Hand-over after the customer visit: folding camera quadcopter

The customer is a consumer toy brand with no factory of its own; we would make the product under contract, about 200,000 a year. They want a small quadcopter with a camera that beginners fly at home or in a garden on a calm day. It sits at the cheap end of their range, so cost decides most arguments.

What they need:
- Folded, with everything still attached, it goes into a pouch with 150 x 120 x 65 mm inside. It unfolds by hand, and the arms stay where they are put.
- Ready to fly, it weighs no more than 130 g.
- It hovers for at least 7 minutes on one charge. The battery comes out without a tool, because they sell spares, and charges from the Micro-USB leads they already pack with other toys.
- Live 720p video to a phone at 25 m, and control from a handset at 40 m. The user sets the camera by hand anywhere from level to straight down, and it stays there in flight.
- It notices a wall ahead or on either side.
- It takes off from and lands on a table or floor. It will hit furniture. A 1 m fall onto a wooden floor should break nothing, and a damaged blade must be replaceable at home with a small screwdriver.
- The handset and a button on the aircraft must both be able to stop the rotors. A blocked rotor must not burn out its motor.
- Dry use, 5 to 35 °C. EU and US toy safety rules apply.

The look is their orange with black, with two red lamps in the nose and a blue light on top. No wires may show. Their packing line will not adjust anything beyond a normal calibration and a short hover, so parts must go together right the first time.

**Design reasoning**

**What the brief sets**

I set a mass budget of 100 g. My piece-by-piece estimate is about 115 g, so I size for that. Weight is 0.115 x 9.81 = 1.13 N, or 0.28 N per rotor. The pouch sets the folding, the 7 minutes set the rotor, and falls set the blades and legs.

**1. Large, slow rotors**

I choose 112 mm rotors. Each sweeps 0.00985 m², so ideal hover power is 0.28^1.5 / √(2 x 1.2 x 0.00985) = 0.96 W. I expect the whole aircraft to draw 4.2 A in hover, so 7 minutes takes 4.2 x 7/60 = 0.49 Ah. A 650 mAh lithium polymer cell covers that. An 80 mm rotor would need 40% more power, about 0.67 Ah, and would miss the target.

**2. Motors that lie in the arms**

At half the ideal efficiency and an estimated 6,400 rpm, a rotor needs 1.92 W / 670 rad/s = 2.9 mN m. An 8 x 16 mm coreless motor with 58,000 rpm free at 3.7 V gives 3.7/6,074 = 0.61 mN m per ampere, so 0.9 mN m at its continuous 1.5 A. Direct drive fails. With 9 teeth on 48 (5.33:1) and losses, the rotor gets 3.8 mN m continuous and 5 peak. A climb at 1.6 times the weight needs about 4.6.

An upright motor with spur gears would stand 20 mm high with its shaft, in an arm 12 mm deep. So the motor lies along the arm, and its pinion drives a crown wheel in the round pod. The pinion is PA6 and the wheel acetal, a pair that runs without grease.

A crown gear is sensitive to height. One moulding, the arm cover, therefore holds the motor's saddles and both rotor bushes. The wheel is pressed onto its shaft down to a 0.1 mm feeler gauge on the upper bush. That sets end float and mesh together, whatever the lengths scatter.

**3. Folding into the pouch**

- **Arms on two levels.** The arms turn on vertical posts, front ones back by 118° and rear ones forward by 114°. Folded, they share the same flank. On one level they would collide, so their upper faces stand at 43 and 19 mm. The rear blades reach 29 mm and the front arms start at 31. The rear arms must fold first.
- **Hinged blades.** A rigid 112 mm propeller over the folded pods would make the package about 208 mm long or 175 wide. Each blade turns on a 2.5 mm post in a 2.7 mm hole, and spin throws it straight. It also gives way when it hits something. At 8,000 rpm a 0.5 g blade pulls 0.0005 x 838² x 0.026 = 9 N on its post.
- **Holding the arms.** Leaves moulded on the middle body click into notches in each hinge eye. The rotor's reaction is at most 5 mN m. I estimate 12 mN m of hold without friction, to be tested.

**4. Standing and falling**

The high front arms carry 31 mm legs, moulded with the arm covers. The stern stands on two short feet. ABS serves for shells, arms and covers because it is cheap, tough, takes colour and bonds with solvent. Blades are polypropylene, with rounded edges 0.75 mm thick. Their tips still pass a beginner's fingers and eyes at 838 x 0.056 = 47 m/s. Each rotor needs a guard on its pod, whose folding and mass have to be worked out.

**5. A body that comes apart by direction**

The orange top cover and middle body close vertically on six screws. Four of these run through the arm posts, so the hinges need no pins. Lamps look forward, and holes that lie wholly in either shell would need slides. A separate nose fascia takes them, and the shells trap it. A black belly carries the camera cradle and the video board.

**6. The camera holds by friction**

The 3.5 g camera needs at most 0.0035 x 9.81 x 9 = 0.3 mN m. A screw set to a "feel" would need adjusting on the line. Instead, the cradle cap is screwed down solid and squeezes a silicone pad by 0.3 mm on each 6 mm trunnion. Lugs stop the tilt at level and straight down. The camera sweeps within 13 mm of an axis 14.5 mm above the floor, so it can be tilted on a table.

**7. Power, wiring and stopping**

The cell, a charging board and its Micro-USB socket sit in a case that slides in from the tail. Runners refuse it upside down, and a pinch grip releases its latch. A built-in cell would be lighter but would rule out spares.

Each motor is held to 2 A, which is also its plug's rating. The controller also holds the whole aircraft to 8 A, and the climb takes about 4 x 1.83 + 0.4 = 7.7 A. The battery contacts bear 10 A. The cell could give 16 A, but with a protection set that high, a fault between those two would overheat the contacts. So the protection board measures the current over a resistor and opens at 9.3 A, give or take 0.6 A: above what flight draws, and below the contacts' rating. At 9.9 A the 22 AWG leads give off 0.053 x 9.9² = 5.2 W per metre. I estimate that this warms them by 50 °C, and their insulation is rated for 125 °C. After 0.3 s of stall all four motors stop. The handset can stop them too, and the button resets the controller by its own wire, which switches the drives off even if the program hangs.

Motor leads of 0.7 mm pass through the hinge eyes close to the axis, so folding barely moves them. The camera's ribbon has a loop for tilting. Three infrared emitters look ahead and to both sides, pulsed in turn, and one receiver under the chin sees the echoes.

**Making it**

- **25 different injection mouldings.** Walls are mostly 0.9 to 1.1 mm with draft, and thick places are cored from hidden sides. The arm covers are symmetrical, so one mould serves left and right.
- **Rotor shafts**, 800,000 a year: cold headed in 304 stainless steel, then knurled.
- **Flight board**: four-layer FR4, all components on top.
- **Bought**: motors, bronze bushes, cell, charger, camera, video board, lamps, infrared parts, connectors, the power switch, silicone and foam pads, and 34 tapping screws in four sizes.

**Putting it together**

1. Press the bushes into the arm cover. Lay in the motor with its pinion, then press shaft and wheel to the gauge.
2. Screw and snap the cover into its arm, over a silicone pad that holds the motor down.
3. Glue grille, light strip, button and tail deck to the top cover. Glue the lamps and the nose emitter into the fascia. Close the camera, and fit it and the video board in the belly. Fill the battery case and bond its lid.
4. Set rear arms, then front arms, on the middle body. Add flight board, infrared parts and fascia, and plug in the leads.
5. Close the top cover, drive six screws from below, plug in the video lead and screw on the belly.
6. Fit hubs, blades and caps, one screw each. Slide in the battery.

For service, a blade takes one screw. A motor takes far more, because its plug lies inside the shells and its pinion under the pressed wheel, so the spare is a complete arm.

**Check against the brief**

- Pouch 150 x 120 x 65: met without guards, at about 135 x 108 x 55 mm over the loose blades; with them, to be worked out.
- 130 g: to be weighed. The estimate of 115 g, without guards, is 15% over my own budget.
- 7 minutes: to be tested, since it rests on the assumed efficiency and on a mass without guards.
- Unfolds by hand: met for arms and blades, still open for the guards. Arms staying put: to be tested, including creep of the leaves.
- Battery out without a tool, Micro-USB: met.
- 720p: the camera is rated for it. The live picture, 25 m video and 40 m control: to be tested.
- Camera from level to straight down: met. Holding in flight: to be tested.
- Sensing walls: to be tested.
- Take-off and landing on a table: met for standing; landing to be tested.
- 1 m fall, knocks against furniture: to be tested.
- Blade change with a screwdriver: met.
- Both stops and blocked rotor: provided, to be tested.
- 5 to 35 °C: to be tested. The arms are vented over the motors.
- Toy rules: missed as long as the blades are bare. The rest is to be tested, and the tool-free battery needs the test house's early opinion.
- Orange and black, lamps: met. Hidden wires: missed. From below, the camera's flat ribbon can be seen in the 3.7 mm gap behind the camera, and leads show through the vents and at the arms' roots. Before release all of them must be covered, with the camera still free to tilt, the arms to fold and the motors to cool.
- No adjustment on the line: to be proved in a first production run.
- Parts right the first time: missed. Blades A and B fit the same posts, and every motor plug fits all four motor sockets. Both need keys, which aren't in the model yet.
- Cost: not costed.

The weak spot is the arm cover's outer catch. It has 0.2 mm of room so that it always snaps in. While it floats there, I estimate the rotor's rocking frequency at 185 Hz, against 133 Hz at full speed. But two blades also shake it twice a turn, which meets 185 Hz at 5,550 rpm, just below the hover's 6,400. Before release the catch must lose its room, for instance by a crush rib, and the frequency so rise clear of 267 Hz, twice full speed, or the shaking at that speed must be worked out. Either way it needs a vibration test.

**Bare blades, visible leads, missing keys, loose catch**

None of these is cured yet in the model that follows. All four hold up its release.

design.py (build123d, millimetres) builds the pieces and their assembly, and ends with product, the parts list, where each made piece names the folder of its shop programs. Its other words: bodies: what moves as one, the first standing still; joins: how the copies of a body hold; joints: a tree, each at 0 in the pose drawn; stops: copies that meet at the end of a range; couples: gears, screws, belts and cables; followers: pushed along until they touch; cables: drawn only; order: each copy with the way it comes from, and how far; show: about six seconds of the product at work; limbs: a latch, tab or flap that bends as part of its piece; yearly: how many are made in a year; spec: the ratings, loads, sizes and flows of such a product; drives: what moves each axis; tools: tool points with their payload; balances: it walks, flies, swims or balances. Part 1 of 3:

FILE: design.py
"""MD-E90 folding camera quadcopter. The nose points to -y, the aircraft's left side is +x."""

import functools
import math

from build123d import *


# Mouldings
WALL, TOP_WALL, HOOD_WALL, BELLY_WALL = 1.0, 0.95, 0.9, 1.1
ROOT_R, TOP_COVE = 0.3, 0.7  # at the foot of a rib, and under the top cover's roof; other walls meet inside in a radius of half their thickness
DRAFT = 1.0
SHUT_OFF = 3  # lean of the edges along which the mould's halves shut on each other
RIB_DRAFT = 0.6
RIB, THIN_RIB = 1.1, 1.0
GAP = 0.1  # between fixed mouldings
PLAY = 0.2  # between moving mouldings

# Tapping screws: shank, pilot, clearance hole, counterbore, boss, hollow tower
BIG, BIG_PILOT, BIG_CLEAR, BIG_SINK, BIG_BOSS = 1.7, 1.35, 2.0, 3.5, 3.6
SMALL, SMALL_PILOT, SMALL_CLEAR, SMALL_SINK, SMALL_BOSS, SMALL_TOWER = 1.4, 1.1, 1.6, 2.9, 3.2, 4.7
SEAT = 1.2  # plastic under a screw's head
SPIGOT, SPIGOT_PLAY = 0.4, 0.3  # each boss of the top cover enters its post, with room for the shells' unequal shrinkage

# Rotor pattern
FRONT_ROTOR, REAR_ROTOR = (87, -68), (84.5, 68)
FRONT_TOP, REAR_TOP = 43, 19  # upper faces of the arms
SWEEP = 27  # of each open arm from the cross axis
FRONT_FOLD, REAR_FOLD = 118, 114  # each arm then lies so near the flank that the body backs up its stop

# Arm: the origin is on the rotor axis in the upper face, x points outward
ARM_W, ARM_H = 11, 12
ARM_WALL, COVER_T, ARM_DRAFT = 0.9, 1.05, 0.7
HINGE = (-75.5, -7)
ROOT_TOP, ROOT_BOTTOM = -2, -9
ROOT_ROOF = 1.4
STEP = (-54.5, -58)  # the slanting step, at the inner and the outer wall
FRONT_RAMP, REAR_RAMP = (-59, -63.5, 0), (-47, -54, 14)  # foot, top and the blend at the top
EYE_R = 5.9
ELBOW = 35
POST_D, SLEEVE_D = 5.4, 7.6
EYE_WINDOW = (130, 305)  # the leads leave the eye between these angles
CLICK_R, CLICK_DEPTH, CLICK_PRELOAD = 1.2, 0.95, 0.4  # a ridge reaches this deep into the eye's rim, and its notch holds it this far back
WEB, WEB_END = 1.5, -53  # stiffens the root
POD_R = 10.2
DOME = [(9, 0), (8.6, 0.9), (7.6, 1.3), (4.2, 1.9)]
POD_HOLE = 7
LEDGE_SHIFT, LEDGE_Z = 1.7, -6
LATCH_W, LATCH_Z = 5, -9.3
CATCH_X, CATCH = 10.6, 0.62  # 0.2 beyond the outer face of the cover's tongue, and the reach of its barb from there into the pod's window
CATCH_ROOM = 0.2  # between the barb and the window's sill when the tongue is home
CATCH_Z = LATCH_Z + CATCH_ROOM
COLLAR_X, COLLAR_W = -9.3, 12.6
GUARD_PEG_D, GUARD_PEG_R, GUARD_PEG_ANGLE, GUARD_PEG_Z = 2.6, 9.8, 34, -1.8
VENT_D, VENT_X, VENT_PITCH, VENT_ROWS = 2.6, -18.5, 5, 4.8
EAR, EAR_TOP, EAR_Z = (-11.3, 6.6), -3.6, -9
COVER_SCREW_X, COVER_END = -40, -60
SADDLES = (-15.5, -21.5)
COVER_VENTS = [(-18.5, 4.4), (-32, 10), (-47.4, 8.4)]  # x and length of each pair; the rear cover's ramp leaves no room for the last
COVER_RIB = [(-38, 3.9), (-7, 3.9), (2.6, 5.2), (6.8, 5.2), (10, 1.7)]  # from the inner screw past the ear and over the leg's wall to the tongue
COVER_RIB_TOP = [(-39, -10.6), (-24, -8.4), (-9, -8.4), (-6, -7.1), (4, -7.1), (11, -8.6)]  # (x, z)
RIB_TOP = max(z for _, z in COVER_RIB_TOP)
MOTOR_PAD = (10, 2, 1.4)  # silicone, squeezed by a fifth
LEG_TOP, LEG_TIP = (0.6, 7.6, 11.6), (1.8, 5.8, 6.4)  # inner face, outer face, width
LEG_CORE, LEG_CORE_Z = ((3.25, 6.6, 9.6), (3.55, 5, 5)), -40
FRONT_BOSS_Z, REAR_BOSS_Z = -16, -14.2  # the bearing boss under the pod

# Drive: a motor lying in the arm turns a crown wheel in the pod
MOTOR_D, MOTOR_L, MOTOR_SHAFT, MOTOR_SHAFT_L = 8, 16, 1, 4
MOTOR_RPM, ROTOR_RPM = 58000, 8000  # free at 3.7 V, and under load on a full cell
MOTOR_X, MOTOR_Z = -9.2, -6
MODULE, PINION_TEETH, WHEEL_TEETH, PRESSURE = 0.3, 9, 48, 20
SHIFT, MESH_ROOM = 0.3, 0.16  # the wheel's gaps are cut so much deeper; it runs from 0.12 low to 0.15 high, and floats by SHAFT_PLAY each way
PINION_L, PINION_BORE = 4, 3.3
PINION_X = MOTOR_X + MOTOR_SHAFT_L - PINION_BORE  # pressed on until the shaft bottoms
PINION_TIP, PINION_ROOT = 1.75, 1.02
WHEEL_R = (7, 8)
WHEEL_TIP, WHEEL_ROOT, WHEEL_TOP = -4.75, -4.05, -2.9
WHEEL_FOOT, WHEEL_WEB = -5.35, 0.9
STEM_D, STEM_Z = 3.8, 3.2
SQUARE, SQUARE_Z = 2.8, 8.4
SHAFT_D, SHAFT_TOP, SHAFT_HEAD_D, SHAFT_HEAD_H = 1.5, 1.2, 2.8, 0.6
KNURL_D, KNURL_Z, NECK_L = 1.3, -2.8, 0.3  # the knurl's crests rise to 1.4, and pass the bushes
SHAFT_CHAMFER, SHAFT_PLAY = 0.15, 0.05  # the wheel is pressed down onto a feeler gauge of twice this play, laid on the upper bush
SHAFT_ROOM = 0.4  # over the shaft's neck and tip in the wheel's bore
BUSH_D, BUSH_L, BUSH_CRUSH, BUSH_RIB_D = 4, 2, 0.06, 0.8
BUSH_Z = (-13.4, -7.4)
BEARING_TOWER = 6.4
RATIO = WHEEL_TEETH / PINION_TEETH

# Rotor, in the arm's heights
HUB_L, HUB_W, HUB_R = 20.6, 7.4, 3
HUB_STEM_D = 5.2
BAR_Z, BLADE_Z, CAP_Z = (5.2, 6.6), (6.7, 9.3), (9.4, 11.6)
PIVOT_X, PIVOT_D, PIVOT_TOP = 6.5, 2.5, 10.4
COLUMN_L = 6
HUB_SCREW_Z = 10.3
BLADE_EYE_R, BLADE_HEEL = 3.2, (8.6, 2.2)
BLADE_SWING = 98.5
STOW = (70, 93)  # the hub's angle to the arm and the blades' swing, for folding
# span from the pivot, leading edge, trailing edge, height on the pivot's line, pitch, thickness
BLADE = [(4, 3.2, -3.2, 7.8, 14, 1.2), (10.5, 6.2, -7, 7.6, 17, 1.0), (17, 6.2, -7.4, 7.6, 18, 0.9), (23.5, 5.3, -6.7, 7.6, 18, 0.9),
         (30, 4.4, -6, 7.6, 17, 0.9), (36.5, 3.5, -5.4, 7.6, 16, 0.85), (43, 2.6, -4.8, 7.6, 15, 0.8), (49.5, 1.7, -4.2, 7.6, 14, 0.8)]
BLADE_EDGE, BLADE_NOSE, CAMBER = 0.75, 0.3, 0.04

# Body: half outlines in plan, with corner radii; profiles are (y, z)
SEAM, WAIST_SEAM, STERN_SEAM = 39.5, 31.5, 17.2
NOSE = [(14.2, -74, 3), (34, -56.2), (34, -10)]
HEAD = [(24.6, -76), (28.2, -57.5, 12), (29.2, -46, 20), (29.2, -23.8, 3), (20.5, -16.2)]
SPINE = [(21, -25), (21, -12), (19.4, 20, 30), (17.2, 43.6, 7.8)]
HUMP = [(19.8, 9), (27.4, 22.6, 2), (27.4, 37.6, 2), (16, 40.8)]
TUB = [(20.8, -50.5, 2.5), (21, -12), (19.9, 11)]
SEAM_STEP, EDGE_R = 8.6, 1
STERN = [(20.8, SEAM_STEP), (21.1, 11.3), (27.4, 22.6, 2), (27.4, 37.6, 2), (18.3, 40.1), (17.2, 44.4, 5)]
NOSE_DRAFT, HEAD_DRAFT, SPINE_DRAFT, HUMP_DRAFT, TRAY_DRAFT, TUB_DRAFT = 2, 8, 4, 3, 12, 3
ROOF = [(-78, 42.7), (-73.7, 44.7), (-67, 47), (-58, 49), (-45, 50.3), (-31, 50.5), (-13, 49.4), (5, 47.9), (21, 46.2), (48, 42.6)]
CROWN_R, CREASE_X, SHOULDER_RISE = 300, 16.5, 4
BEVEL = [(16.2, -20, 49.6), (13, 21, 45.9), (18.7, 21, 43.8)]  # three points of each facet
SHOULDER_FACET = [(17.5, -20.5, 49.7), (28.5, -23.4, 43.8), (27.5, -30.3, 50.7)]
HUMP_FACET = [(27, 22.3, 25.7), (19.5, 20, 31.8), (27, 37, 24.7)]
UNDER_NOSE = [(0, -73.4, 38), (0, -65, 32.8), (10, -65, 32.8)]
TRAY_Z, TUB_Z, STERN_Z = 32.8, 16.8, 7.6
TUB_STEP = (-40.5, 20)
CHIN, CHIN_Z, CHIN_DRAFT = [(10, -65.4), (10, -56)], 30.6, 25
EYE_SEAM = (-15.8, -8, 35)  # the seam rises between these y to take the side eyes
SIDE_EYE_Y = -12.3
BROW_LINE = [(15.2, -67), (26.4, -58.4), (30, -57.2)]
GROOVE_W, GROOVE_DEPTH = 0.4, 0.2
GILL_Y, GILL_X, GILL_L, GILL_W, GILL_DEPTH = (13.2, 16.6), 16, 3.8, 1.4, 0.35
TUB_NICHE = (13.4, 17, -48.6, 27)  # inner and outer side, back and top of the niche in each front corner
NOSE_SCREW = (23, -50)
FEET, FOOT_D = (9, 38), 4.6
FRONT_CLICK, REAR_CLICK, CLICK_ROOM = (1.1, 7), (1.3, 5.5), 0.1  # thickness and width of the detent leaves at their tips, and their gap to the eye
CLICK_LEAD = 0.6  # chamfer that lets the eye pass a ridge's tip
FRONT_LEAF, REAR_LEAF = (24.2, FRONT_TOP + ROOT_TOP + CLICK_LEAD), (STERN_Z + 0.5, REAR_TOP + ROOT_TOP - 0.1)  # their roots and tips
SPRING_ROOT, SPRING_W, SPRING_T, SPRING_SLOT = 5.5, 9, 1.5, 1  # each rear leaf stands on a tongue of the floor

# Top
BUTTON_Y, BUTTON_D, BUTTON_NECK, BUTTON_END = -13, 9.2, 3.8, -7
BUTTON_LEAF_Z, BUTTON_ROOT, BUTTON_PIN, BUTTON_PIN_D = (47.1, 48.3), -26, (2.6, -28.4), 1.8
SWITCH_Y, SWITCH_H, SWITCH_TRAVEL, SWITCH_PLAY = BUTTON_Y, 7, 0.25, 0.2
STRIP_Y, STRIP_W = (-5.6, 16.6), 4.2
GRILLE_W, GRILLE_Y, GRILLE_Z, GRILLE_SEAT = 26, (-64.2, -56.8), 47.4, 45.8
GRILLE_TEETH, GRILLE_PITCH = 13, 1.9
DECK_Y, DECK_SEAT = 21, (43, 41)  # the seat's height at its front and at the tail
DECK_GATE_X = 7  # the top cover is notched there for the stub of the deck's gate
KNOB, KNOB_D, KNOB_Z, KNOB_PEG = (11.5, 29.8), 7.6, 45.8, 3
LOUVRE_W, LOUVRE_END, LOUVRE_Z = 11, 30, 43.6

# Nose
FASCIA = [(24.9, 34.8), (26, SEAM), (25, 45.9), (13.8, 43.2)]  # half of the opening, (x, z)
FASCIA_LIP = -67.1  # where it ends under the nose
LAMP_D, LAMP_FLANGE, LAMP_L = 4, 4.8, 5.6
LAMP, LAMP_RING, LAMP_DISH, RING_DEPTH = (21.3, -67.6, 40.2), (6.4, 7.9), 4.9, 0.35
PIN_PITCH, PIN_END = 2.54, 3  # of the diodes
EYE_X, EYE_L = 19.5, 4.2  # flange and length of the side eyes
PORT_Z, PORT_D, PORT_Y = 39.9, 6.6, -75.2
PORT_SEAT = PORT_Y + 6.4
NOSE_EYE_D, NOSE_EYE_L, HOLDER_FLANGE = 3, 5.6, 0.6
SCOOP = [(42.6, 0, 12.6), (34.6, 5.6, 10.6)]  # height, depth and half width at the top and the foot of the recess round the port
RECEIVER_Y, RECEIVER_D, RECEIVER_L = -60.6, 5, 5.2  # its dome looks ahead and to both sides from under the chin

# Belly and camera
BELLY_Z, BELLY_LINE, BELLY_LINE_W = 7, 13.4, 0.8
BELLY_Y = (-51.3, SEAM_STEP - 0.2)
BEAM_END = -47
BELLY_VENTS, BELLY_VENT_PITCH, BELLY_VENT_W = [(-44, 1, 2, 11), (-29, 2, 5, 16), (-6, 1, 6, 14.6)], 4.2, 2.9  # y, columns, rows and length
BELLY_LINE_Y = (BEAM_END + 0.5, BELLY_Y[1] - 3)
TILT_Y, TILT_Z, TILT = -64, 14.5, 90
CHEEK_X, CHEEK = 13.1, [(17.8, 8.7), (19.7, 7.5), (21, 5.2)]  # outer face and radius of each step
CRADLE_X, CRADLE_FLOOR = CHEEK[1][0], (10.2, BELLY_Z + 0.8)  # the arms' underside, at the tilt axis and at the belly
CHEEK_SCREW, CHEEK_SCREW_Z = (15.5, -69.9), 16
TILT_PAD, TILT_SQUEEZE = (1.5, 4, 1.3), 0.3  # silicone, on each trunnion
TRUNNION_D, TRUNNION_X, LUG_R, LUG_T, LUG_X = 6, 17, 5.5, 1.8, 14.9
CAMERA = [(12.8, -10, 2.5), (12.8, 10, 2.5), (-9, 10, 2), (-12.8, 5.5, 2), (-12.8, -5.5, 2), (-8.3, -10, 2)]  # seen from the front
CAMERA_FRONT, CAMERA_BACK, CAMERA_WALL = 9, 9, 1.05
LENS, LENS_RING, LENS_D = (-4.5, -0.7), 6.6, 2.4
PANELS = [[(11, -8, 1), (11, 4.1, 1), (-7.4, 4.1, 1), (-9.6, -4.4, 1), (-6.8, -8, 1)], [(11, 5.4, 0.6), (11, 9, 1), (-5.8, 9, 0.6), (-6.8, 5.4, 0.6)]]
PANEL_DEPTH = 0.7
BARREL_D, BARREL_L, SENSOR_W, SENSOR_T = 6.2, 4, 8, 2.4
CAMERA_PEGS = [(8.5, -5.5), (-0.5, 5.8)]

# Boards and battery
BOARD_Z, BOARD_T = 34.7, 0.8
BOARD_PROP = [(2.9, 22.4), (3.2, BOARD_Z), (5.2, BOARD_Z), (6.2, 23.4), (21, 19), (21, 17.2)]  # half of the wall under the switch, (x, z)
BOARD_SCREW_HOLE, BATTERY_HOLE, AERIAL_HOLE = 1.7, 1.2, 0.7
BOARD = [(13.5, -46.5, 1.5), (13.5, -6.5, 1), (18.4, -6.5, 1.5), (18.4, 3.5, 1.5), (15, 9.5, 1.5)]
PILLARS = [(side * x, y) for x, y in ((9.5, -43.3), (16, 0.5)) for side in (1, -1)]
MOTOR_SOCKETS = [(side * x, y) for x, y in ((9.8, -35.5), (10.8, 6.2)) for side in (1, -1)]
EYE_SOCKETS = [(side * 10.2, -12.5) for side in (1, -1)]
NOSE_SOCKET, VIDEO_SOCKET, RECEIVER_SOCKET = (0, -38), (3.3, -43.6), (-4, -43.6)
BATTERY_PADS = [(side * 2.2, -31.3) for side in (1, -1)]
FLOOR_WINDOW = (14.4, -38.8, SWITCH_Y - 1.4)  # half width, front and rear edge
FLOOR_VENTS = [  # at +x: inner, outer, front and rear edge
    (13, 21, -62.4, -59.4), (13, 24, -58, -55),  # under the nose
    (0.6, 6.4, -48, -42), (12.6, 17.8, -46.4, -42), (0.6, 7.8, -11.4, -7.4), (11.2, 17.8, -11.4, -3), (0.6, 2.9, -1, 7), (5.4, 13, -1, 7),  # in the tub
    (0.6, 2.9, 11, 42), (5.4, 8.6, 11, 20.5), (9.8, 13, 11, 20.5), (16.4, 19, 11.5, 21), (13, 16, 35, 40.6),  # in the stern
]
AERIAL_PAD = (-11.5, -22.5)
STRIP_LED, BAROMETER, BAROMETER_PAD = (0, 6), (-10.6, -8), (4.6, 4.2, 3)
MOTOR_PLUG, SIGNAL_PLUG = (2.0, 3.9, 4.5, 6.0, 3.4), (1.25, 3.0, 3.2, 4.2, 2.3)  # JST PH and Molex PicoBlade: pitch, length beyond the pins, width, height, posts
VIDEO_BOARD, VIDEO_Y, VIDEO_Z, VIDEO_SCREW_X = (25, 23, 0.8), -9, 12.4, 10.2
VIDEO_HEADER = (6.5, -9.4)  # on the video board
BATTERY_W, BATTERY_Y, BATTERY_Z = 28, (-2.5, 44.5), (18.1, 31)
CASE_WALL, LID_LAP = 0.9, 0.8
FLOOR_RAIL_X, TOP_RAIL_X, TOP_RAIL_END, RUNNER_H, RUNNER_PLAY = 4, 12.4, DECK_Y - 0.5, 1.5, 0.25  # the runners on the lid ride outside the top rails
TOP_RAIL_ARCH = [(22, 30), (40, 30), (38.5, 38.6), (30, 39.2)]  # (y, z); its long slope leads the module's nose back under the rail
BAY_WALL_END, BAY_WALL_TOP = 20.5, 31  # the bay's side walls keep the rear motors' leads out
CHARGER, CHARGER_AT = (9, 0.8, 10), (7.9, 3.7)
USB = (5.4, 2.6, 7.5)  # the shell of a Micro-USB B socket
CELL, CELL_Y, CELL_BOARD = (25, 37, 9), 24.1, (23, 4, 5)  # the cell's length takes in its taped protection board
CONTACT, CONTACT_Z, CONTACT_PITCH = (9, 6, 5), 23.6, 4
CONTACT_PINS, CONTACT_NECK, FUNNEL = (1.45, 2), (-3.1, 3.8), 0.5  # minus and plus: unequal pins, and unequal grooves in the housings
BULKHEAD_Y = BATTERY_Y[0] - 2.9
TONGUE_W, TONGUE_T, TONGUE_ROOT, TONGUE_END, BARB, BARB_W, BARB_PLAY = 15, 1.5, 29, 52, 1, 11, 0.25
TONGUE_STOP, GRIP_RIBS, BEAM_T = 27.7, (47, 49.1, 51.2), 2  # a beam across the lid holds the tongue's root

X, Y, Z = Vector(1, 0, 0), Vector(0, 1, 0), Vector(0, 0, 1)
ON_BASE = (Align.CENTER, Align.CENTER, Align.MIN)
BOTH = (1, -1)


def tan(degrees):
    return math.tan(math.radians(degrees))


def polar(r, degrees, centre=(0, 0)):
    return centre[0] + r * math.cos(math.radians(degrees)), centre[1] + r * math.sin(math.radians(degrees))


def mirrored(half):
    """The whole of an outline whose half lies at +x."""
    return [*half, *[(-p[0], *p[1:]) for p in reversed(half)]]


def oblong(x0, x1, y0, y1, r=0):
    return [(x1, y0, r), (x1, y1, r), (x0, y1, r), (x0, y0, r)]


def outline(points, inset=0):
    """A face from anticlockwise corners (x, y, radius), drawn inset inside them."""
    corners, radii = [], []
    for a, b, c in zip(points[-1:] + points[:-1], points, points[1:] + points[:1]):
        u, v = (Vector(*b[:2]) - Vector(*a[:2])).normalized(), (Vector(*c[:2]) - Vector(*b[:2])).normalized()
        corners.append(Vector(*b[:2]) + Z.cross(u + v) * (inset / (1 + u.dot(v))))
        radii.append(max(b[2] - inset, min(b[2], 2.6)) if len(b) > 2 and b[2] else 0)
    with BuildSketch() as sketch:
        Polygon(*corners, align=None)
        for corner, r in zip(corners, radii):
            if r:
                fillet(sketch.vertices().sort_by_distance(corner)[0], r)
    return sketch.face()


def strip(line, width):
    """The anticlockwise corners of a band along a line of points."""
    points = [Vector(p) for p in line]
    ways = [(b - a).normalized() for a, b in zip(points, points[1:])]
    sideways = [Z.cross(u + v) * (width / 2 / (1 + u.dot(v))) for u, v in zip(ways[:1] + ways, ways + ways[-1:])]
    return [tuple(p)[:2] for p in [*[p - s for p, s in zip(points, sideways)], *[p + s for p, s in zip(points, sideways)][::-1]]]


def prism(face, z0, z1, angle=DRAFT, at=None):
    """The face extruded from z0 to z1, narrowing by the draft angle on its way; it has its own size at the height at."""
    at, way = z0 if at is None else at, Z * math.copysign(1, z1 - z0)
    with BuildPart() as solid:
        extrude(Pos(0, 0, z0) * face, amount=abs(z1 - z0), dir=way)
        if angle:
            draft([f for f in solid.faces() if abs(f.normal_at().Z) < 0.5], Plane((0, 0, at), z_dir=way), angle)
    return solid.solid()


def block(x0, x1, y0, y1, z0, z1):
    return Solid.make_box(abs(x1 - x0), abs(y1 - y0), abs(z1 - z0), Plane((min(x0, x1), min(y0, y1), min(z0, z1))))


def rib(x0, x1, y0, y1, root, tip):
    """A drafted rib that has these sizes at its tip."""
    return prism(outline(oblong(*sorted((x0, x1)), *sorted((y0, y1)))), root, tip, RIB_DRAFT, at=tip)


def peg(at, d, root, tip, angle=RIB_DRAFT):
    """A boss, or the core of a hole, along z; d holds at the tip."""
    plane = Plane((*at, root), z_dir=Z * math.copysign(1, tip - root))
    high = abs(tip - root)
    return Solid.make_cone(d / 2 + high * tan(angle), d / 2, high, plane) if angle else Solid.make_cylinder(d / 2, high, plane)


def domed(at, d, root, tip, angle, r):
    solid = peg(at, d, root, tip, angle)
    return solid.fillet(r, [solid.edges().filter_by(GeomType.CIRCLE).sort_by(SortBy.RADIUS)[0]])


def coved(room, wall, way=-1):
    """The room in a shell, rounded where the walls meet its floor (-1) or its roof (1)."""
    solid = room.solid()
    return solid.fillet(wall / 2, solid.faces().sort_by(Axis.Z)[0 if way < 0 else -1].edges())


def bore(at, d, mouth, end, lead=0.2):
    """A parallel hole along z, with a lead-in at its mouth."""
    way = math.copysign(1, end - mouth)
    return peg(at, d, mouth, end, 0) + peg(at, d - 0.1, mouth, mouth + way * (lead + 0.05), 45)


def pilot(at, d, mouth, end):
    """The drafted hole for a tapping screw, with a lead-in; d holds halfway down."""
    return peg(at, d - abs(end - mouth) * tan(RIB_DRAFT), mouth, end) + peg(at, d - 0.1, mouth, mouth + math.copysign(0.25, end - mouth), 45)


def rod(start, way, d, length):
    return Solid.make_cylinder(d / 2, length, Plane(start, z_dir=way))


def across(profile, x0=-70, x1=70):
    """A (y, z) profile extruded along x."""
    return Solid.extrude(Face(Wire.make_polygon([(x0, y, z) for y, z in profile])), X * (x1 - x0))


def lengthwise(face, y0, y1):
    """An (x, z) face extruded along y."""
    return Solid.extrude(Pos(0, y0, 0) * Rot(90, 0, 0) * face, Y * (y1 - y0))


def forward(face, y0, y1, at, angle=DRAFT):
    """An (x, z) face extruded from y0 to y1, narrowing on its way; it has its own size at the place at."""
    return Rot(90, 0, 0) * prism(face, -y0, -y1, angle, -at)


def facet(points, side=1, wall=0):
    """The plane through three points, on one side of the body, lowered by a wall."""
    a, b, c = (Vector(side * x, y, z) for x, y, z in points)
    return Plane(a, z_dir=(c - a).cross(b - a) * side).offset(-wall)


# ---------------------------------------------------------------- arms
# number, front or rear, side, hand (1: the rotor turns anticlockwise from above), hub angle, swing of its two blades
CORNERS = [(1, True, 1, -1, 144, (15, -4)), (2, True, -1, 1, 62, (-52, -21)), (3, False, 1, 1, -13, (0, 58)), (4, False, -1, -1, 20, (-58, -21))]


def heading(front, side):
    angle = -SWEEP if front else SWEEP
    return angle if side > 0 else 180 - angle


def arm_place(front, side):
    x, y = FRONT_ROTOR if front else REAR_ROTOR
    return Location((side * x, y, FRONT_TOP if front else REAR_TOP), (0, 0, heading(front, side)))


def hand_of(front, side):
    return -side if front else side


def on_arm(front, side, x, y, z):
    """Where a point of the anticlockwise arm lies on the aircraft."""
    return (arm_place(front, side) * Pos(x, y * hand_of(front, side), z)).position


def hinge_at(front, side):
    return tuple(on_arm(front, side, *HINGE, 0))[:2]


def elbow_points(wall=0):
    """The outer wall's bend, its two tangents to the eye, and the inner wall's bend."""
    half, r = ARM_W / 2 - wall, EYE_R - wall
    outer, inner = polar(r, 90 + ELBOW, HINGE), polar(r, -SWEEP, HINGE)
    return (outer[0] + (half - outer[1]) / tan(ELBOW), half), outer, inner, (inner[0] + (-half - inner[1]) * tan(SWEEP), -half)


def arm_plan(wall=0):
    half = ARM_W / 2 - wall
    bend, outer, inner, crook = elbow_points(wall)
    with BuildSketch() as plan:
        with BuildLine():
            Polyline(inner, crook, (0, -half), (0, half), bend, outer)
            ThreePointArc(outer, polar(EYE_R - wall, 230, HINGE), inner)
        make_face()
        fillet(plan.vertices().sort_by_distance(bend)[0], 8 - wall)
        fillet(plan.vertices().sort_by_distance(crook)[0], 2 + wall)
    return plan.face()


def under_arm(ramp, lift=0):
    """All that lies below the arm's underside, raised by lift."""
    slant = lift * tan(math.degrees(math.atan2(ARM_H + ROOT_BOTTOM, ramp[0] - ramp[1])) / 2)
    profile = [(-120, -60), (40, -60), (40, lift - ARM_H), (ramp[0] + slant, lift - ARM_H), (ramp[1] + slant, lift + ROOT_BOTTOM, ramp[2] and ramp[2] + lift),
               (-120, lift + ROOT_BOTTOM)]
    return lengthwise(outline(profile), -40, 40)


def arm_body(wall=0):
    """The arm's outside, or with a wall the room in it; both run on below the underside."""
    low, lean = -ARM_H - 1 - wall, (STEP[1] - STEP[0]) / ARM_W
    step = [(sum(STEP) / 2 + 1.5 * wall + lean * y, y) for y in (-15, 15)]
    with BuildPart() as body:
        add(prism(arm_plan(wall), low, -wall, ARM_DRAFT, at=ROOT_BOTTOM))
        add(prism(outline([*step, (-100, 15), (-100, -15)]), 1, ROOT_TOP - wall * ROOT_ROOF / ARM_WALL, 15, at=ROOT_TOP), mode=Mode.SUBTRACT)
        if not wall:
            fillet(body.faces().sort_by(Axis.Z)[-1].edges().sort_by(SortBy.LENGTH)[-2:], 0.5)
        elif wall == ARM_WALL:
            root_roof, roof = body.faces().filter_by(Plane.XY).sort_by(Axis.Z)[-2:]
            fillet([*roof.edges().sort_by(SortBy.LENGTH)[-2:], *root_roof.edges().sort_by(Axis.X)[:-1]], wall / 2)
        with BuildSketch(Plane.XZ):
            flare = (ARM_H + 1) * tan(DRAFT)
            dome = [(r - 0.5 * wall, z - wall) for r, z in DOME]
            Polygon((0, low), (POD_R - wall, low), (POD_R - wall - flare, -0.3 - wall), (POD_R - wall - flare - 0.3, 0.1 - wall),
                    (dome[0][0] - 0.3 * wall, 0.1 - wall), *dome[1:], (0, dome[-1][1]), align=None)
        revolve(axis=Axis.Z)
        ledge = peg((LEDGE_SHIFT, 0), 2 * (POD_R - wall) - 0.4, low, LEDGE_Z - wall, DRAFT)
        add(coved(ledge, wall, 1) if wall == ARM_WALL else ledge)
    return body.part


def ears():
    return [(EAR[0], side * EAR[1]) for side in BOTH]


def ear_towers(low, grow=0):
    """The cover's two ears, which run through the arm's walls to its floor."""
    (x, y), r = EAR, SMALL_TOWER / 2
    with BuildSketch() as plan:
        with Locations((x, y)):
            Circle(r + grow)
            Rectangle(2 * (r + grow), y / 2 + grow, align=(Align.CENTER, Align.MAX))
    tower = prism(plan.face(), low, EAR_Z, RIB_DRAFT, at=EAR_Z)
    return [tower, tower.mirror(Plane.XZ)]


def motor_seat():
    return rod((MOTOR_X, 0, MOTOR_Z), -X, MOTOR_D, MOTOR_L)


def root_webs():
    """A spine from the hinge sleeve along the root, and a strut from the sleeve to the crook, where the folded arm meets its stop."""
    knee, crook = (HINGE[0] - HINGE[1] / tan(ELBOW), 0), elbow_points(ARM_WALL / 2)[3]
    jog = WEB / 2 * tan(ELBOW / 2)
    spine_plan = [polar(WEB / 2, ELBOW - 90, HINGE), (knee[0] + jog, -WEB / 2), (WEB_END, -WEB / 2), (WEB_END, WEB / 2), (knee[0] - jog, WEB / 2), polar(WEB / 2, ELBOW + 90, HINGE)]
    strut_plan = [polar(3, -SWEEP, HINGE), polar(EYE_R - ARM_WALL / 2, -SWEEP, HINGE), crook, (COVER_END - 0.5, crook[1]), (COVER_END - 0.5, crook[1] + 0.8),
                  (crook[0] + 2.5, crook[1] + 2.2), (crook[0] + 1.5, -1), polar(3, ELBOW, HINGE)]
    return [prism(outline(plan), -0.5, ROOT_BOTTOM, RIB_DRAFT, at=ROOT_BOTTOM) & arm_body(ARM_WALL / 4) for plan in (spine_plan, strut_plan)]


def eye_window():
    fan = outline([HINGE, *[polar(10, EYE_WINDOW[0] + k * (EYE_WINDOW[1] - EYE_WINDOW[0]) / 3, HINGE) for k in range(4)]])
    return prism(fan, ROOT_BOTTOM - 1, ROOT_TOP - ROOT_ROOF, SHUT_OFF, at=MOTOR_Z) - peg(HINGE, SLEEVE_D + 0.6, 0, -12, 0)


def pod_window():
    return prism(outline(oblong(POD_R, 15, -LATCH_W / 2, LATCH_W / 2)), LEDGE_Z + 1, LATCH_Z)


def ear_notches():
    return ear_towers(-ARM_H - 1, GAP)


def arm(ramp, fold, hand):
    """A channel, open below, from the hinge eye to the gear pod."""
    with BuildPart() as part:
        add(arm_body())
        add(rib(COLLAR_X, 0, -COLLAR_W / 2, COLLAR_W / 2, -ARM_H - 1, -0.4))
        add([domed(at, SMALL_BOSS - 0.3, EAR_Z, EAR_TOP, 5, 0.9) for at in ears()])
        add([domed(polar(GUARD_PEG_R, side * GUARD_PEG_ANGLE), GUARD_PEG_D, LEDGE_Z - 0.5, GUARD_PEG_Z, 2, 0.6) for side in BOTH])
        add(arm_body(ARM_WALL), mode=Mode.SUBTRACT)
        # hinge sleeve with its webs, and the cover's boss
        add([peg(HINGE, SLEEVE_D, ROOT_TOP - 0.5, ROOT_BOTTOM), *root_webs()])
        add(peg((COVER_SCREW_X, 0), SMALL_BOSS, -0.5, EAR_Z))
        add(under_arm(ramp), mode=Mode.SUBTRACT)
        add(peg(HINGE, POST_D, ROOT_BOTTOM - 1, 0) + peg(HINGE, POST_D, ROOT_BOTTOM, ROOT_BOTTOM + 0.4, 45), mode=Mode.SUBTRACT)
        core = Pos(*HINGE) * Rot(0, 0, ELBOW) * outline(oblong(SLEEVE_D / 2 + 0.3, 8.6, -WEB / 2 - 1.4, -WEB / 2 - 0.1, 0.5))  # between spine and strut
        add(prism(core, ROOT_BOTTOM - 1, ROOT_TOP - ROOT_ROOF, RIB_DRAFT, at=ROOT_TOP - ROOT_ROOF), mode=Mode.SUBTRACT)
        # window for the leads, and the notches that click open and folded
        add(eye_window(), mode=Mode.SUBTRACT)
        add([peg(polar(EYE_R + CLICK_R - CLICK_DEPTH + CLICK_PRELOAD, 180 - SWEEP + turn, HINGE), 2 * CLICK_R, 0, -5, 0) for turn in (0, fold)], mode=Mode.SUBTRACT)
        # screw holes, and the notches that the cover's ears sit in
        add(ear_notches(), mode=Mode.SUBTRACT)
        add([pilot(at, SMALL_PILOT, EAR_Z, EAR_TOP - WALL) for at in [*ears(), (COVER_SCREW_X, 0)]], mode=Mode.SUBTRACT)
        add(pod_window(), mode=Mode.SUBTRACT)
        with Locations((0, 0, 3)):
            Hole(POD_HOLE / 2, 4)
        with Locations((VENT_X, 0, 1)), GridLocations(VENT_PITCH, VENT_ROWS, 3, 2):
            Hole(VENT_D / 2, 1 + WALL + 0.05)
        if hand < 0:
            mirror(about=Plane.XZ, mode=Mode.REPLACE)
    return part.part


def make_front_left_arm():
    return arm(FRONT_RAMP, FRONT_FOLD, -1)


def make_front_right_arm():
    return arm(FRONT_RAMP, FRONT_FOLD, 1)


def make_rear_left_arm():
    return arm(REAR_RAMP, REAR_FOLD, 1)


def make_rear_right_arm():
    return arm(REAR_RAMP, REAR_FOLD, -1)


def leg(top, tip, z0, z1, r):
    with BuildPart() as part:
        for (x0, x1, w), z, corner in ((top, z0, r), (tip, z1, 0.6 * r)):
            with BuildSketch(Plane.XY.offset(z)):
                add(outline(oblong(x0, x1, -w / 2, w / 2, corner)))
        loft(ruled=True)
    return part.part


def cover_sinks():
    return [peg(at, SMALL_SINK, -ARM_H - 1, EAR_Z - SEAT) for at in [*ears(), (COVER_SCREW_X, 0)]]


def bush_seat(mouth, shoulder):
    """A clear bore with six narrow ribs, whose crests the bush crushes without stretching the tower, and a lead-in."""
    crests = [peg(polar((BUSH_D - BUSH_CRUSH + BUSH_RIB_D) / 2, angle), BUSH_RIB_D, mouth, shoulder, 0) for angle in range(30, 360, 60)]
    lead_in = peg((0, 0), BUSH_D - 0.2, mouth, mouth + math.copysign(0.3, shoulder - mouth), 45)
    return peg((0, 0), BUSH_D + GAP, mouth, shoulder, 0) - crests + lead_in


def cover_end(ramp):
    return max(COVER_END, ramp[1] - 2)


def ribbed_plate(ramp):
    """The cover's floor before it is cut to its outline, with two beams that tie the bearing tower and the leg to the ears and the catch."""
    floor = COVER_T - ARM_H
    beam = prism(outline(strip(COVER_RIB, THIN_RIB)), floor - 0.5, RIB_TOP + 1, RIB_DRAFT, at=RIB_TOP)
    with BuildPart() as plate:
        add([under_arm(ramp, COVER_T) - under_arm(ramp), beam, beam.mirror(Plane.XZ)])
        fillet(plate.faces().sort_by_distance((0, 0, floor))[0].inner_wires().edges(), ROOT_R)
        add(lengthwise(outline([*COVER_RIB_TOP, (COVER_RIB_TOP[-1][0], 0), (COVER_RIB_TOP[0][0], 0)]), -10, 10), mode=Mode.SUBTRACT)
    return plate.part


def cover_catch():
    """The tongue stops under the pod's ledge, and its barb snaps into the window."""
    half, top = LATCH_W / 2 - 0.3, LEDGE_Z - ARM_WALL
    barb = [(CATCH_X - 0.5, CATCH_Z), (CATCH_X + CATCH, CATCH_Z), (CATCH_X + CATCH, LATCH_Z + 0.8), (CATCH_X - 0.2, top), (CATCH_X - 0.5, top)]
    return [rib(POD_R - 1, CATCH_X - 0.2, -half, half, -ARM_H, top), lengthwise(outline(barb), 0.4 - half, half - 0.4)]


def arm_cover(ramp, boss_z, with_leg):
    """Closes the arm from below and carries the motor and both bushes, so that one moulding sets the mesh."""
    floor, half, r = COVER_T - ARM_H, ARM_W / 2 - ARM_WALL - GAP, POD_R - ARM_WALL - GAP - 0.1
    with BuildPart() as part:
        with BuildSketch(Plane.XY.offset(-ARM_H)):
            Rectangle(-cover_end(ramp), 2 * half, align=(Align.MAX, Align.CENTER))
            Circle(r)
            with Locations((LEDGE_SHIFT, 0)):
                Circle(r - 0.1)
            with Locations((CATCH_X - 0.2, 0)):  # lets the mould reach under the barb
                Rectangle(2, 2 * LATCH_W, align=(Align.MIN, Align.CENTER), mode=Mode.SUBTRACT)
        extrude(amount=ARM_H)
        add(ribbed_plate(ramp), mode=Mode.INTERSECT)
        with BuildSketch(Plane.XY.offset(-ARM_H)):
            for x, length in COVER_VENTS[:3 if with_leg else 2]:
                with Locations((x, 0)), GridLocations(1, 3.6, 1, 2):
                    SlotOverall(length, 2.5)
        extrude(amount=COVER_T + ROOT_R, mode=Mode.SUBTRACT)
        add(block(COVER_END - 1, WEB_END + PLAY, -WEB / 2 - PLAY, WEB / 2 + PLAY, -ARM_H - 1, 0), mode=Mode.SUBTRACT)  # forks round the arm's web
        add([*ear_towers(-ARM_H), peg((COVER_SCREW_X, 0), SMALL_TOWER, -ARM_H, EAR_Z)])
        add([peg((0, 0), BEARING_TOWER, floor - 0.5, BUSH_Z[1] + BUSH_L), peg((0, 0), BEARING_TOWER, -ARM_H, boss_z)])
        add([rib(x - RIB / 2, x + RIB / 2, -4.2, 4.2, floor - 0.5, MOTOR_Z - 2) - motor_seat() for x in SADDLES])
        add([rib(x, x + way * RIB, -3.8, 3.8, floor - 0.5, MOTOR_Z - 2.6) for x, way in ((MOTOR_X + GAP, 1), (MOTOR_X - MOTOR_L - GAP, -1))])
        add([rib(0, THIN_RIB, -5, 5, floor - 0.5, RIB_TOP), *cover_catch()])
        if with_leg:
            add(leg(LEG_TOP, LEG_TIP, -ARM_H, -FRONT_TOP, 2.6))
            fillet(part.faces().sort_by(Axis.Z)[0].edges(), 0.7)
            add(leg(*LEG_CORE, floor + 0.1, LEG_CORE_Z, 0.8), mode=Mode.SUBTRACT)
        add(peg((0, 0), BUSH_D + 0.5, -FRONT_TOP - 1, REAR_BOSS_Z), mode=Mode.SUBTRACT)  # flute: the lower bush and the shaft go in along it
        add([bush_seat(REAR_BOSS_Z, BUSH_Z[0] + BUSH_L), bush_seat(BUSH_Z[1] + BUSH_L, BUSH_Z[1])], mode=Mode.SUBTRACT)
        add([peg((0, 0), BUSH_D - 1.2, BUSH_Z[0], 0, 0), *cover_sinks()], mode=Mode.SUBTRACT)
        with Locations(*[(*at, EAR_Z) for at in [*ears(), (COVER_SCREW_X, 0)]]):
            Hole(SMALL_CLEAR / 2, 2)
    return part.part


def make_front_arm_cover():
    return arm_cover(FRONT_RAMP, FRONT_BOSS_Z, True)


def make_rear_arm_cover():
    return arm_cover(REAR_RAMP, REAR_BOSS_Z, False)


# ---------------------------------------------------------------- drives and rotors
def half_tooth(r):
    """Half the angle, in radians, that a pinion tooth fills at radius r."""
    base = MODULE * PINION_TEETH / 2 * math.cos(math.radians(PRESSURE))
    involute = lambda a: math.tan(a) - a
    at_pitch = (math.pi / 2 + 2 * SHIFT * tan(PRESSURE)) / PINION_TEETH
    return at_pitch + involute(math.radians(PRESSURE)) - involute(math.acos(min(base / r, 1)))


def make_pinion():
    flank = [(r, math.degrees(half_tooth(r))) for r in (1.28, 1.4, 1.55, PINION_TIP)]
    pitch = 360 / PINION_TEETH
    with BuildPart() as part:
        with BuildSketch():
            with BuildLine():
                for mid in (k * pitch for k in range(PINION_TEETH)):
                    rise, fall = ([polar(r, mid + way * a) for r, a in flank] for way in (-1, 1))
                    foot = [polar(PINION_ROOT, mid + a) for a in (-flank[0][1], flank[0][1], pitch - flank[0][1])]
                    Line(foot[0], rise[0])
                    Spline(*rise)
                    Line(rise[-1], fall[-1])
                    Spline(*fall[::-1])
                    Polyline(fall[0], foot[1], foot[2])
            make_face()
        extrude(amount=PINION_L)
        add(bore((0, 0), MOTOR_SHAFT - 0.03, 0, PINION_BORE, 0.1), mode=Mode.SUBTRACT)
    return part.part


def wheel_gap(r):
    """One tooth gap of the crown wheel at radius r: the rack that rolls on the pinion there."""
    rolling = r / RATIO
    slope = math.tan(math.acos(MODULE * WHEEL_TEETH / 2 * math.cos(math.radians(PRESSURE)) / r))
    half = lambda z: rolling * half_tooth(rolling) + (MOTOR_Z + rolling + MESH_ROOM - z) * slope
    return Wire.make_polygon([(r, way * half(z), z) for way, z in ((1, WHEEL_TIP - 0.02), (1, WHEEL_ROOT), (-1, WHEEL_ROOT), (-1, WHEEL_TIP - 0.02))])


def square(play=0):
    """The drive square between the wheel's stem and the hub."""
    return prism(outline(oblong(-SQUARE / 2, SQUARE / 2, -SQUARE / 2, SQUARE / 2, 0.6), -play), STEM_Z, SQUARE_Z, RIB_DRAFT)


def make_crown_wheel():
    """Spoked wheel with its teeth pointing down; its stem carries the rotor hub on a square below the pod's top."""
    inner, outer = WHEEL_R
    web = WHEEL_TOP - WHEEL_WEB
    with BuildPart() as part:
        with BuildSketch(Plane.XZ):
            Polygon((0, WHEEL_FOOT), (1.5, WHEEL_FOOT), (STEM_D / 2, WHEEL_FOOT + 0.6), (STEM_D / 2 + 0.1, web), (inner - 0.1, web), (inner, WHEEL_TIP), (outer, WHEEL_TIP),
                    (outer + 0.05, WHEEL_TOP), (STEM_D / 2 + 0.1, WHEEL_TOP), (STEM_D / 2, STEM_Z), (0, STEM_Z), align=None)
        revolve(axis=Axis.Z)
        add(square())
        chamfer(part.faces().sort_by(Axis.Z)[-1].edges(), 0.2)
        with PolarLocations(0, WHEEL_TEETH):
            add(Solid.make_loft([wheel_gap(inner - 0.1), wheel_gap(outer + 0.1)], ruled=True), mode=Mode.SUBTRACT)
        with Locations((0, 0, WHEEL_TOP)), PolarLocations(4.6, 6):
            Hole(1.85, 1)
        # the bore is deeper than the shaft reaches, so that the foot stops the press and sets the rotor's end float and the mesh
        add([bore((0, 0), SHAFT_D - 0.03, WHEEL_FOOT, KNURL_Z + SHAFT_ROOM), peg((0, 0), KNURL_D - 0.05, KNURL_Z, SHAFT_TOP + SHAFT_ROOM, 0)], mode=Mode.SUBTRACT)
        add(pilot((0, 0), SMALL_PILOT, SQUARE_Z, STEM_Z + 0.3), mode=Mode.SUBTRACT)
    return part.part


def shaft_profile():
    """(r, z) from the head to the tip."""
    r, head_r, end_r, edge = SHAFT_D / 2, SHAFT_HEAD_D / 2, KNURL_D / 2, SHAFT_CHAMFER
    shoulder = BUSH_Z[0] - SHAFT_PLAY
    foot = shoulder - SHAFT_HEAD_H
    return [(0, foot), (head_r - edge, foot), (head_r, foot + edge), (head_r, shoulder), (r, shoulder), (r, KNURL_Z - NECK_L), (end_r, KNURL_Z),
            (end_r, SHAFT_TOP - edge), (end_r - edge, SHAFT_TOP), (0, SHAFT_TOP)]


def make_rotor_shaft():
    """Its head takes the rotor's lift on the lower bush; its end is necked down for the knurl."""
    with BuildPart() as part:
        with BuildSketch(Plane.XZ):
            Polygon(*shaft_profile(), align=None)
        revolve(axis=Axis.Z)
    return part.part


def hub_plan():
    return outline(oblong(-HUB_L / 2, HUB_L / 2, -HUB_W / 2, HUB_W / 2, HUB_R))


def make_hub():
    with BuildPart() as part:
        add(prism(hub_plan(), BAR_Z[1], BAR_Z[0], 3))
        add(peg((0, 0), HUB_STEM_D, BAR_Z[0], STEM_Z, 2))
        add(prism(outline(oblong(-COLUMN_L / 2, COLUMN_L / 2, 0.2 - HUB_W / 2, HUB_W / 2 - 0.2, 0.3)), BAR_Z[1], CAP_Z[0]))
        add([prism(outline(oblong(-1.9, 1.9, y - 0.8, y + 0.8)), CAP_Z[0] + 1, BAR_Z[1]) for y in (HUB_W / 2 - 0.1, 0.1 - HUB_W / 2)], mode=Mode.SUBTRACT)
        add([peg((side * PIVOT_X, 0), PIVOT_D, BAR_Z[1], PIVOT_TOP, 0) for side in BOTH])
        chamfer(part.edges().group_by(Axis.Z)[-1], 0.2)
        add(square(0.03), mode=Mode.SUBTRACT)
        with Locations((0, 0, CAP_Z[0])):
            Hole(SMALL_CLEAR / 2, 2)
    return part.part


def make_hub_cap():
    with BuildPart() as part:
        add(prism(hub_plan(), *CAP_Z, 2))
        fillet(part.faces().sort_by(Axis.Z)[-1].edges(), 0.4)
        add([bore((side * PIVOT_X, 0), PIVOT_D + 0.12, CAP_Z[0], PIVOT_TOP + GAP) for side in BOTH], mode=Mode.SUBTRACT)
        with Locations((0, 0, CAP_Z[1])):
            CounterBoreHole(SMALL_CLEAR / 2, SMALL_SINK / 2, CAP_Z[1] - HUB_SCREW_Z)
    return part.part


def camber_line(row):
    """Trailing edge, crest and leading edge of one blade section."""
    span, lead, trail, z, pitch, _ = row
    return [Vector(span, y, z + y * tan(pitch) + lift) for y, lift in ((trail, 0), ((lead + trail) / 2, CAMBER * (lead - trail)), (lead, 0))]

def blade(hand):
    sections = []
    for row in BLADE:
        upper, lower = ([p + Z * (way * t / 2) for p, t in zip(camber_line(row), (BLADE_EDGE, row[-1], BLADE_EDGE))] for way in BOTH)
        trail, _, lead = camber_line(row)
        arcs = [upper, (upper[2], lead + Y * BLADE_NOSE, lower[2]), lower[::-1], (lower[0], trail - Y * BLADE_NOSE, upper[0])]
        sections.append(Face(Wire([Edge.make_three_point_arc(*points) for points in arcs])))
    reach, r = BLADE_HEEL
    with BuildPart() as part:
        loft(sections)
        with BuildSketch(Plane.XY.offset(BLADE_Z[0])):
            lean = math.degrees(math.acos((BLADE_EYE_R - r) / reach))
            Circle(BLADE_EYE_R)
            with Locations((reach, 0)):
                Circle(r)
            Polygon(polar(r, -lean, (reach, 0)), polar(r, lean, (reach, 0)), polar(BLADE_EYE_R, lean), polar(BLADE_EYE_R, -lean), align=None)
        extrude(amount=BLADE_Z[1] - BLADE_Z[0])
        with BuildSketch(Plane.XY.offset(BLADE_Z[1])):
            with Locations((reach - 1.8, 0)):
                SlotCenterToCenter(3.4, 2 * r - 1.6)
        extrude(amount=-0.9, mode=Mode.SUBTRACT)
        with Locations((0, 0, BLADE_Z[1])):
            Hole((PIVOT_D + PLAY) / 2)
        if hand < 0:
            mirror(about=Plane.XZ, mode=Mode.REPLACE)
    return part.part


def make_blade_a():
    return blade(-1)


def make_blade_b():
    return blade(1)


# ---------------------------------------------------------------- body
@functools.cache
def under_roof(wall=0):
    """All below the roof: a crowned middle panel, and shoulders that rise a little from a crease on each side."""
    spread = math.degrees(math.asin(CREASE_X / CROWN_R))
    crown = Axis((0, 0, ROOF[5][1] - CROWN_R), (0, 1, 0))
    with BuildSketch(Plane.YZ) as profile:
        with BuildLine():
            line = [(y, z - 1.05 * wall) for y, z in ROOF]
            Spline(*line)
            Polyline(line[-1], (line[-1][0], 0), (line[0][0], 0), line[0])
        make_face()
    with BuildPart() as solid:
        revolve(profile.sketch.face().rotate(crown, -spread), crown, 2 * spread)
        for side in BOTH:
            extrude(profile.sketch.face().rotate(crown, side * spread), amount=25, dir=(side, 0, tan(SHOULDER_RISE)))
    return solid.part


def head(wall, z0, z1, angle):
    return prism(outline(mirrored(HEAD), wall), z0, z1, angle, at=SEAM) & prism(outline(mirrored(NOSE), wall), z0, z1, NOSE_DRAFT, at=SEAM)


def spine(wall=0):
    return prism(outline(mirrored(SPINE), wall), 15 - wall, 54, SPINE_DRAFT, at=WAIST_SEAM)


def faceted(solid, points, wall):
    with BuildPart() as part:
        add(solid)
        for side in BOTH:
            split(bisect_by=facet(points, side, wall), keep=Keep.BOTTOM)
    return part.part


def softened(shape, wall, low, high, cove=None):
    """The edges between two heights rounded, on the outside and in the room; the middle of the wall keeps its corners."""
    solid = shape.solid()
    edges = [edge for edge in solid.edges() if all(low < vertex.Z < high for vertex in edge.vertices())]
    return solid if wall == WALL / 2 else solid.fillet(max(EDGE_R - wall, cove or wall / 2), edges)


def deck_seat(y):
    return DECK_SEAT[0] + (DECK_SEAT[1] - DECK_SEAT[0]) * (y - DECK_Y) / (SPINE[-1][1] - DECK_Y)


def over_deck_seat(wall=0):
    return across([(DECK_Y - wall, deck_seat(DECK_Y - wall) - wall), (60, deck_seat(60) - wall), (60, 60), (DECK_Y - wall - 0.5, 60)])


@functools.cache
def hood(wall=0):
    """The upper half of the head; its domed roof is a little thinner than the flat one behind it."""
    return softened(faceted(head(wall, SEAM - 1.5 - wall, 54, HEAD_DRAFT), SHOULDER_FACET, wall) & under_roof(min(wall, HOOD_WALL)), wall, SEAM, 60, TOP_COVE)


@functools.cache
def cover_body(wall=0):
    """The top cover's outside, or with a wall the room in it; both run on below the seam."""
    with BuildPart() as body:
        add(hood(wall))
        add(softened(faceted(spine(wall), BEVEL, wall) & under_roof(wall), wall, SEAM, 60, TOP_COVE))
        add(softened(faceted(prism(outline(mirrored(HUMP), wall), 15.5 - wall, 36, HUMP_DRAFT, at=STERN_SEAM), HUMP_FACET, wall), wall, STERN_SEAM, 60))
        add(over_deck_seat(wall), mode=Mode.SUBTRACT)
        if wall == TOP_WALL:
            seat = body.faces().sort_by_distance((0, KNOB[1], DECK_SEAT[0]))[0]
            fillet(seat.edges().sort_by(Axis.Y)[1:], wall / 2)
    return body.part


def above_nose_facet(solid, wall):
    return solid.split(facet(UNDER_NOSE, 1, -wall), Keep.TOP)


def tray(wall, top):
    """The lower half of the head."""
    return softened(above_nose_facet(head(wall, top, TRAY_Z + wall, TRAY_DRAFT), wall), wall, 0, SEAM - 0.5)


@functools.cache
def middle_body(wall=0):
    """The middle body's outside, or with a wall the room in it; both run on above the seam."""
    (step_y, step_z), (inner, outer, back, top) = TUB_STEP, TUB_NICHE
    with BuildPart() as body:
        add(prism(outline(mirrored(TUB), wall), SEAM + 1 + wall, TUB_Z + wall, TUB_DRAFT, at=WAIST_SEAM))
        add(across([(-60, 10), (step_y + wall + 0.2, 10), (step_y + wall, step_z + wall), (-60, step_z + wall)]), mode=Mode.SUBTRACT)
        if wall == WALL:
            floor, step = body.faces().filter_by(Plane.XY).sort_by(Axis.Z)[:2]
            fillet([*floor.edges(), *step.edges().sort_by(Axis.Y)[:-1]], wall / 2)
        add([rib(side * (inner - wall), side * (outer + 3 * wall), -60, back + wall, 10, top + wall) for side in BOTH], mode=Mode.SUBTRACT)
        add(tray(wall, SEAM + 1.5 + wall))
        if not wall:  # the shelf that carries the front hinge posts meets the tub in a fillet
            shelf = body.faces().sort_by_distance((*NOSE_SCREW, TRAY_Z))[0]
            fillet(shelf.edges().filter_by(lambda edge: abs(edge.center().X) < NOSE_SCREW[0] - WALL and edge.center().Y > CHIN[1][1]), WALL / 2)
        add(softened(prism(outline(mirrored(CHIN), 1.1 * wall), FASCIA[0][1] + wall, CHIN_Z + wall, CHIN_DRAFT, at=CHIN_Z + wall), wall, 0, TRAY_Z))
        add(softened(prism(outline(mirrored(STERN), wall), STERN_SEAM + 0.5 + wall, STERN_Z + wall, HUMP_DRAFT, at=STERN_SEAM), wall, 0, TUB_Z))
    return body.part


def below_seam(lift=0):
    front, rear, z = EYE_SEAM
    lean = tan(SHUT_OFF)
    line = [(-100, SEAM), (front - lean * (SEAM - z), SEAM), (front, z), (rear, z), (rear + 0.2, WAIST_SEAM),
            (SEAM_STEP - lean * (WAIST_SEAM - STERN_SEAM), WAIST_SEAM), (SEAM_STEP, STERN_SEAM), (80, STERN_SEAM)]
    return across([*[(y, z + lift) for y, z in line], (80, -40), (-100, -40)])


def arm_pocket(front, side):
    """The room that an arm's root sweeps; its two flanks are the arm's stops, open and folded."""
    (top, fold), hinge = (FRONT_TOP, FRONT_FOLD) if front else (REAR_TOP, REAR_FOLD), hinge_at(front, side)
    bend, outer, inner, crook = elbow_points()
    swung = lambda p, turn: tuple(on_arm(front, side, *(Vector(HINGE) + (Vector(p) - Vector(HINGE)).rotate(Axis.Z, -turn))))[:2]
    far = STEP[0] + 4
    corners = [swung((far, ARM_W / 2), 0), swung(bend, 0), swung(outer, 0), hinge, swung(inner, fold), swung(polar(1.3, 270 - SWEEP, crook), fold), swung(polar(1.3, 0, crook), fold),
               swung((far, -ARM_W / 2), fold), swung((far + 8, 0), fold / 2)]
    z0, z1 = top + ROOT_TOP + PLAY, top + ROOT_BOTTOM - PLAY
    return prism(outline(corners), z0, z1, RIB_DRAFT, at=z1) + peg(hinge, 2 * EYE_R + 0.8, z0, z1)


def arm_pockets():
    return [arm_pocket(front, side) for _, front, side, *_ in CORNERS]


def fascia_opening(inset=0):
    return forward(outline(mirrored(FASCIA), inset), -60, -80, -67) + block(-24, 24, -80, FASCIA_LIP - inset, 30, 36)


def battery_opening():
    """The mouth of the bay; only its top has notches for the lid's runners, so the module enters one way up."""
    side, top = BATTERY_W / 2 + PLAY, BATTERY_Z[1] + PLAY
    half = [(side + 0.25, 10), (side, top + RUNNER_H), (TOP_RAIL_X + 0.05, top + RUNNER_H), (TOP_RAIL_X + 0.02, top)]
    return lengthwise(outline(mirrored(half)), 38, 60)


def side_eye_seats():
    return [rod((side * 17, SIDE_EYE_Y, EYE_SEAM[2]), X * side, LAMP_D + 0.12, 8) for side in BOTH]


def posts():
    """Where the shells are screwed together: place, foot and top of each hollow post."""
    hinges = [(hinge_at(front, side), TRAY_Z if front else STERN_Z, (FRONT_TOP if front else REAR_TOP) + ROOT_TOP + GAP) for _, front, side, *_ in CORNERS]
    return hinges + [((side * NOSE_SCREW[0], NOSE_SCREW[1]), TRAY_Z, SEAM) for side in BOTH]


def post(at, foot, top):
    return peg(at, POST_D - 0.15, foot + 0.5, top)


def post_collar(at, foot, top, d, shoulder):
    """A post on its collar, with a fillet at its root; an arm's sleeve clears it with its chamfer."""
    with BuildPart() as part:
        add([post(at, foot, top), peg(at, d, foot + 0.5, shoulder)])
        fillet(part.faces().filter_by(Plane.XY).sort_by(Axis.Z)[1].inner_wires().edges(), WALL / 2)
    return part.part


def click_leaf(front):
    """The leaf beside the +x arm's eye; it thickens toward its root, and its ridge presses into the eye's notch; drawn as moulded."""
    (x, y), (t, w), (root, tip) = hinge_at(front, 1), FRONT_CLICK if front else REAR_CLICK, FRONT_LEAF if front else REAR_LEAF
    face, crest, foot = x - EYE_R - CLICK_ROOM, x - EYE_R + CLICK_DEPTH, TUB_Z + 0.5 if front else root
    ridge = peg((crest - CLICK_R, y), 2 * CLICK_R, root, tip, 0.3)
    ridge = ridge.chamfer(CLICK_LEAD, None, [ridge.edges().filter_by(GeomType.CIRCLE).sort_by(SortBy.RADIUS)[0]])
    taper = [(face - 5, foot), (crest + 0.3, foot), (crest + 0.2, root + 0.1), (face, tip), (face - 5, tip)]
    leaf = rib(face - t, x, y - w / 2, y + w / 2, foot, tip) & lengthwise(outline(taper), y - w, y + w) if front else rib(face - t, face, y - w / 2, y + w / 2, foot, tip)
    return leaf + (ridge & block(face - t / 2, x, y - w, y + w, root, tip))


def leaf_ties():
    """Two ribs on the tub's wall, which hold the foot of the +x front leaf."""
    (x, y), w, root = hinge_at(True, 1), FRONT_CLICK[1], FRONT_LEAF[0]
    face = x - EYE_R - CLICK_ROOM
    foot = rib(face - FRONT_CLICK[0], face, y - w / 2 - 2, y + w / 2 + 2, TUB_Z + 0.5, root)
    profile = lengthwise(outline([(face - 1, TUB_Z + 0.5), (x, TUB_Z + 0.5), (x, root + 5), (face + 2, root + 5), (face - 1, root)]), y - w, y + w)
    ties = [rib(face - 1, x, y + side * (w / 2 + 1.2), y + side * (w / 2 + 1.2 + THIN_RIB), TUB_Z, TRAY_Z) & profile & middle_body(WALL / 2) for side in BOTH]
    return [foot, *ties]


def floor_spring():
    """The tongue of the floor under the +x rear leaf, and the slot round it."""
    x, y = hinge_at(False, 1)
    face, end, half = x - EYE_R - CLICK_ROOM + 0.1, x - EYE_R + CLICK_DEPTH + 0.1, SPRING_W / 2
    tongue = lambda z0, z1: block(FLOOR_RAIL_X, face, y - half, y + half, z0, z1) + block(FLOOR_RAIL_X, end, y - CLICK_R - 0.1, y + CLICK_R + 0.1, z0, z1)
    slot = prism(outline(oblong(SPRING_ROOT, end + SPRING_SLOT, y - half - SPRING_SLOT, y + half + SPRING_SLOT, 0.4)), STERN_Z, REAR_TOP + ROOT_BOTTOM, 0)
    return tongue(STERN_Z, STERN_Z + SPRING_T), slot - tongue(0, REAR_TOP) - block(0, end, y - REAR_CLICK[1] / 2 - 0.1, y + REAR_CLICK[1] / 2 + 0.1, STERN_Z + SPRING_T, REAR_TOP)
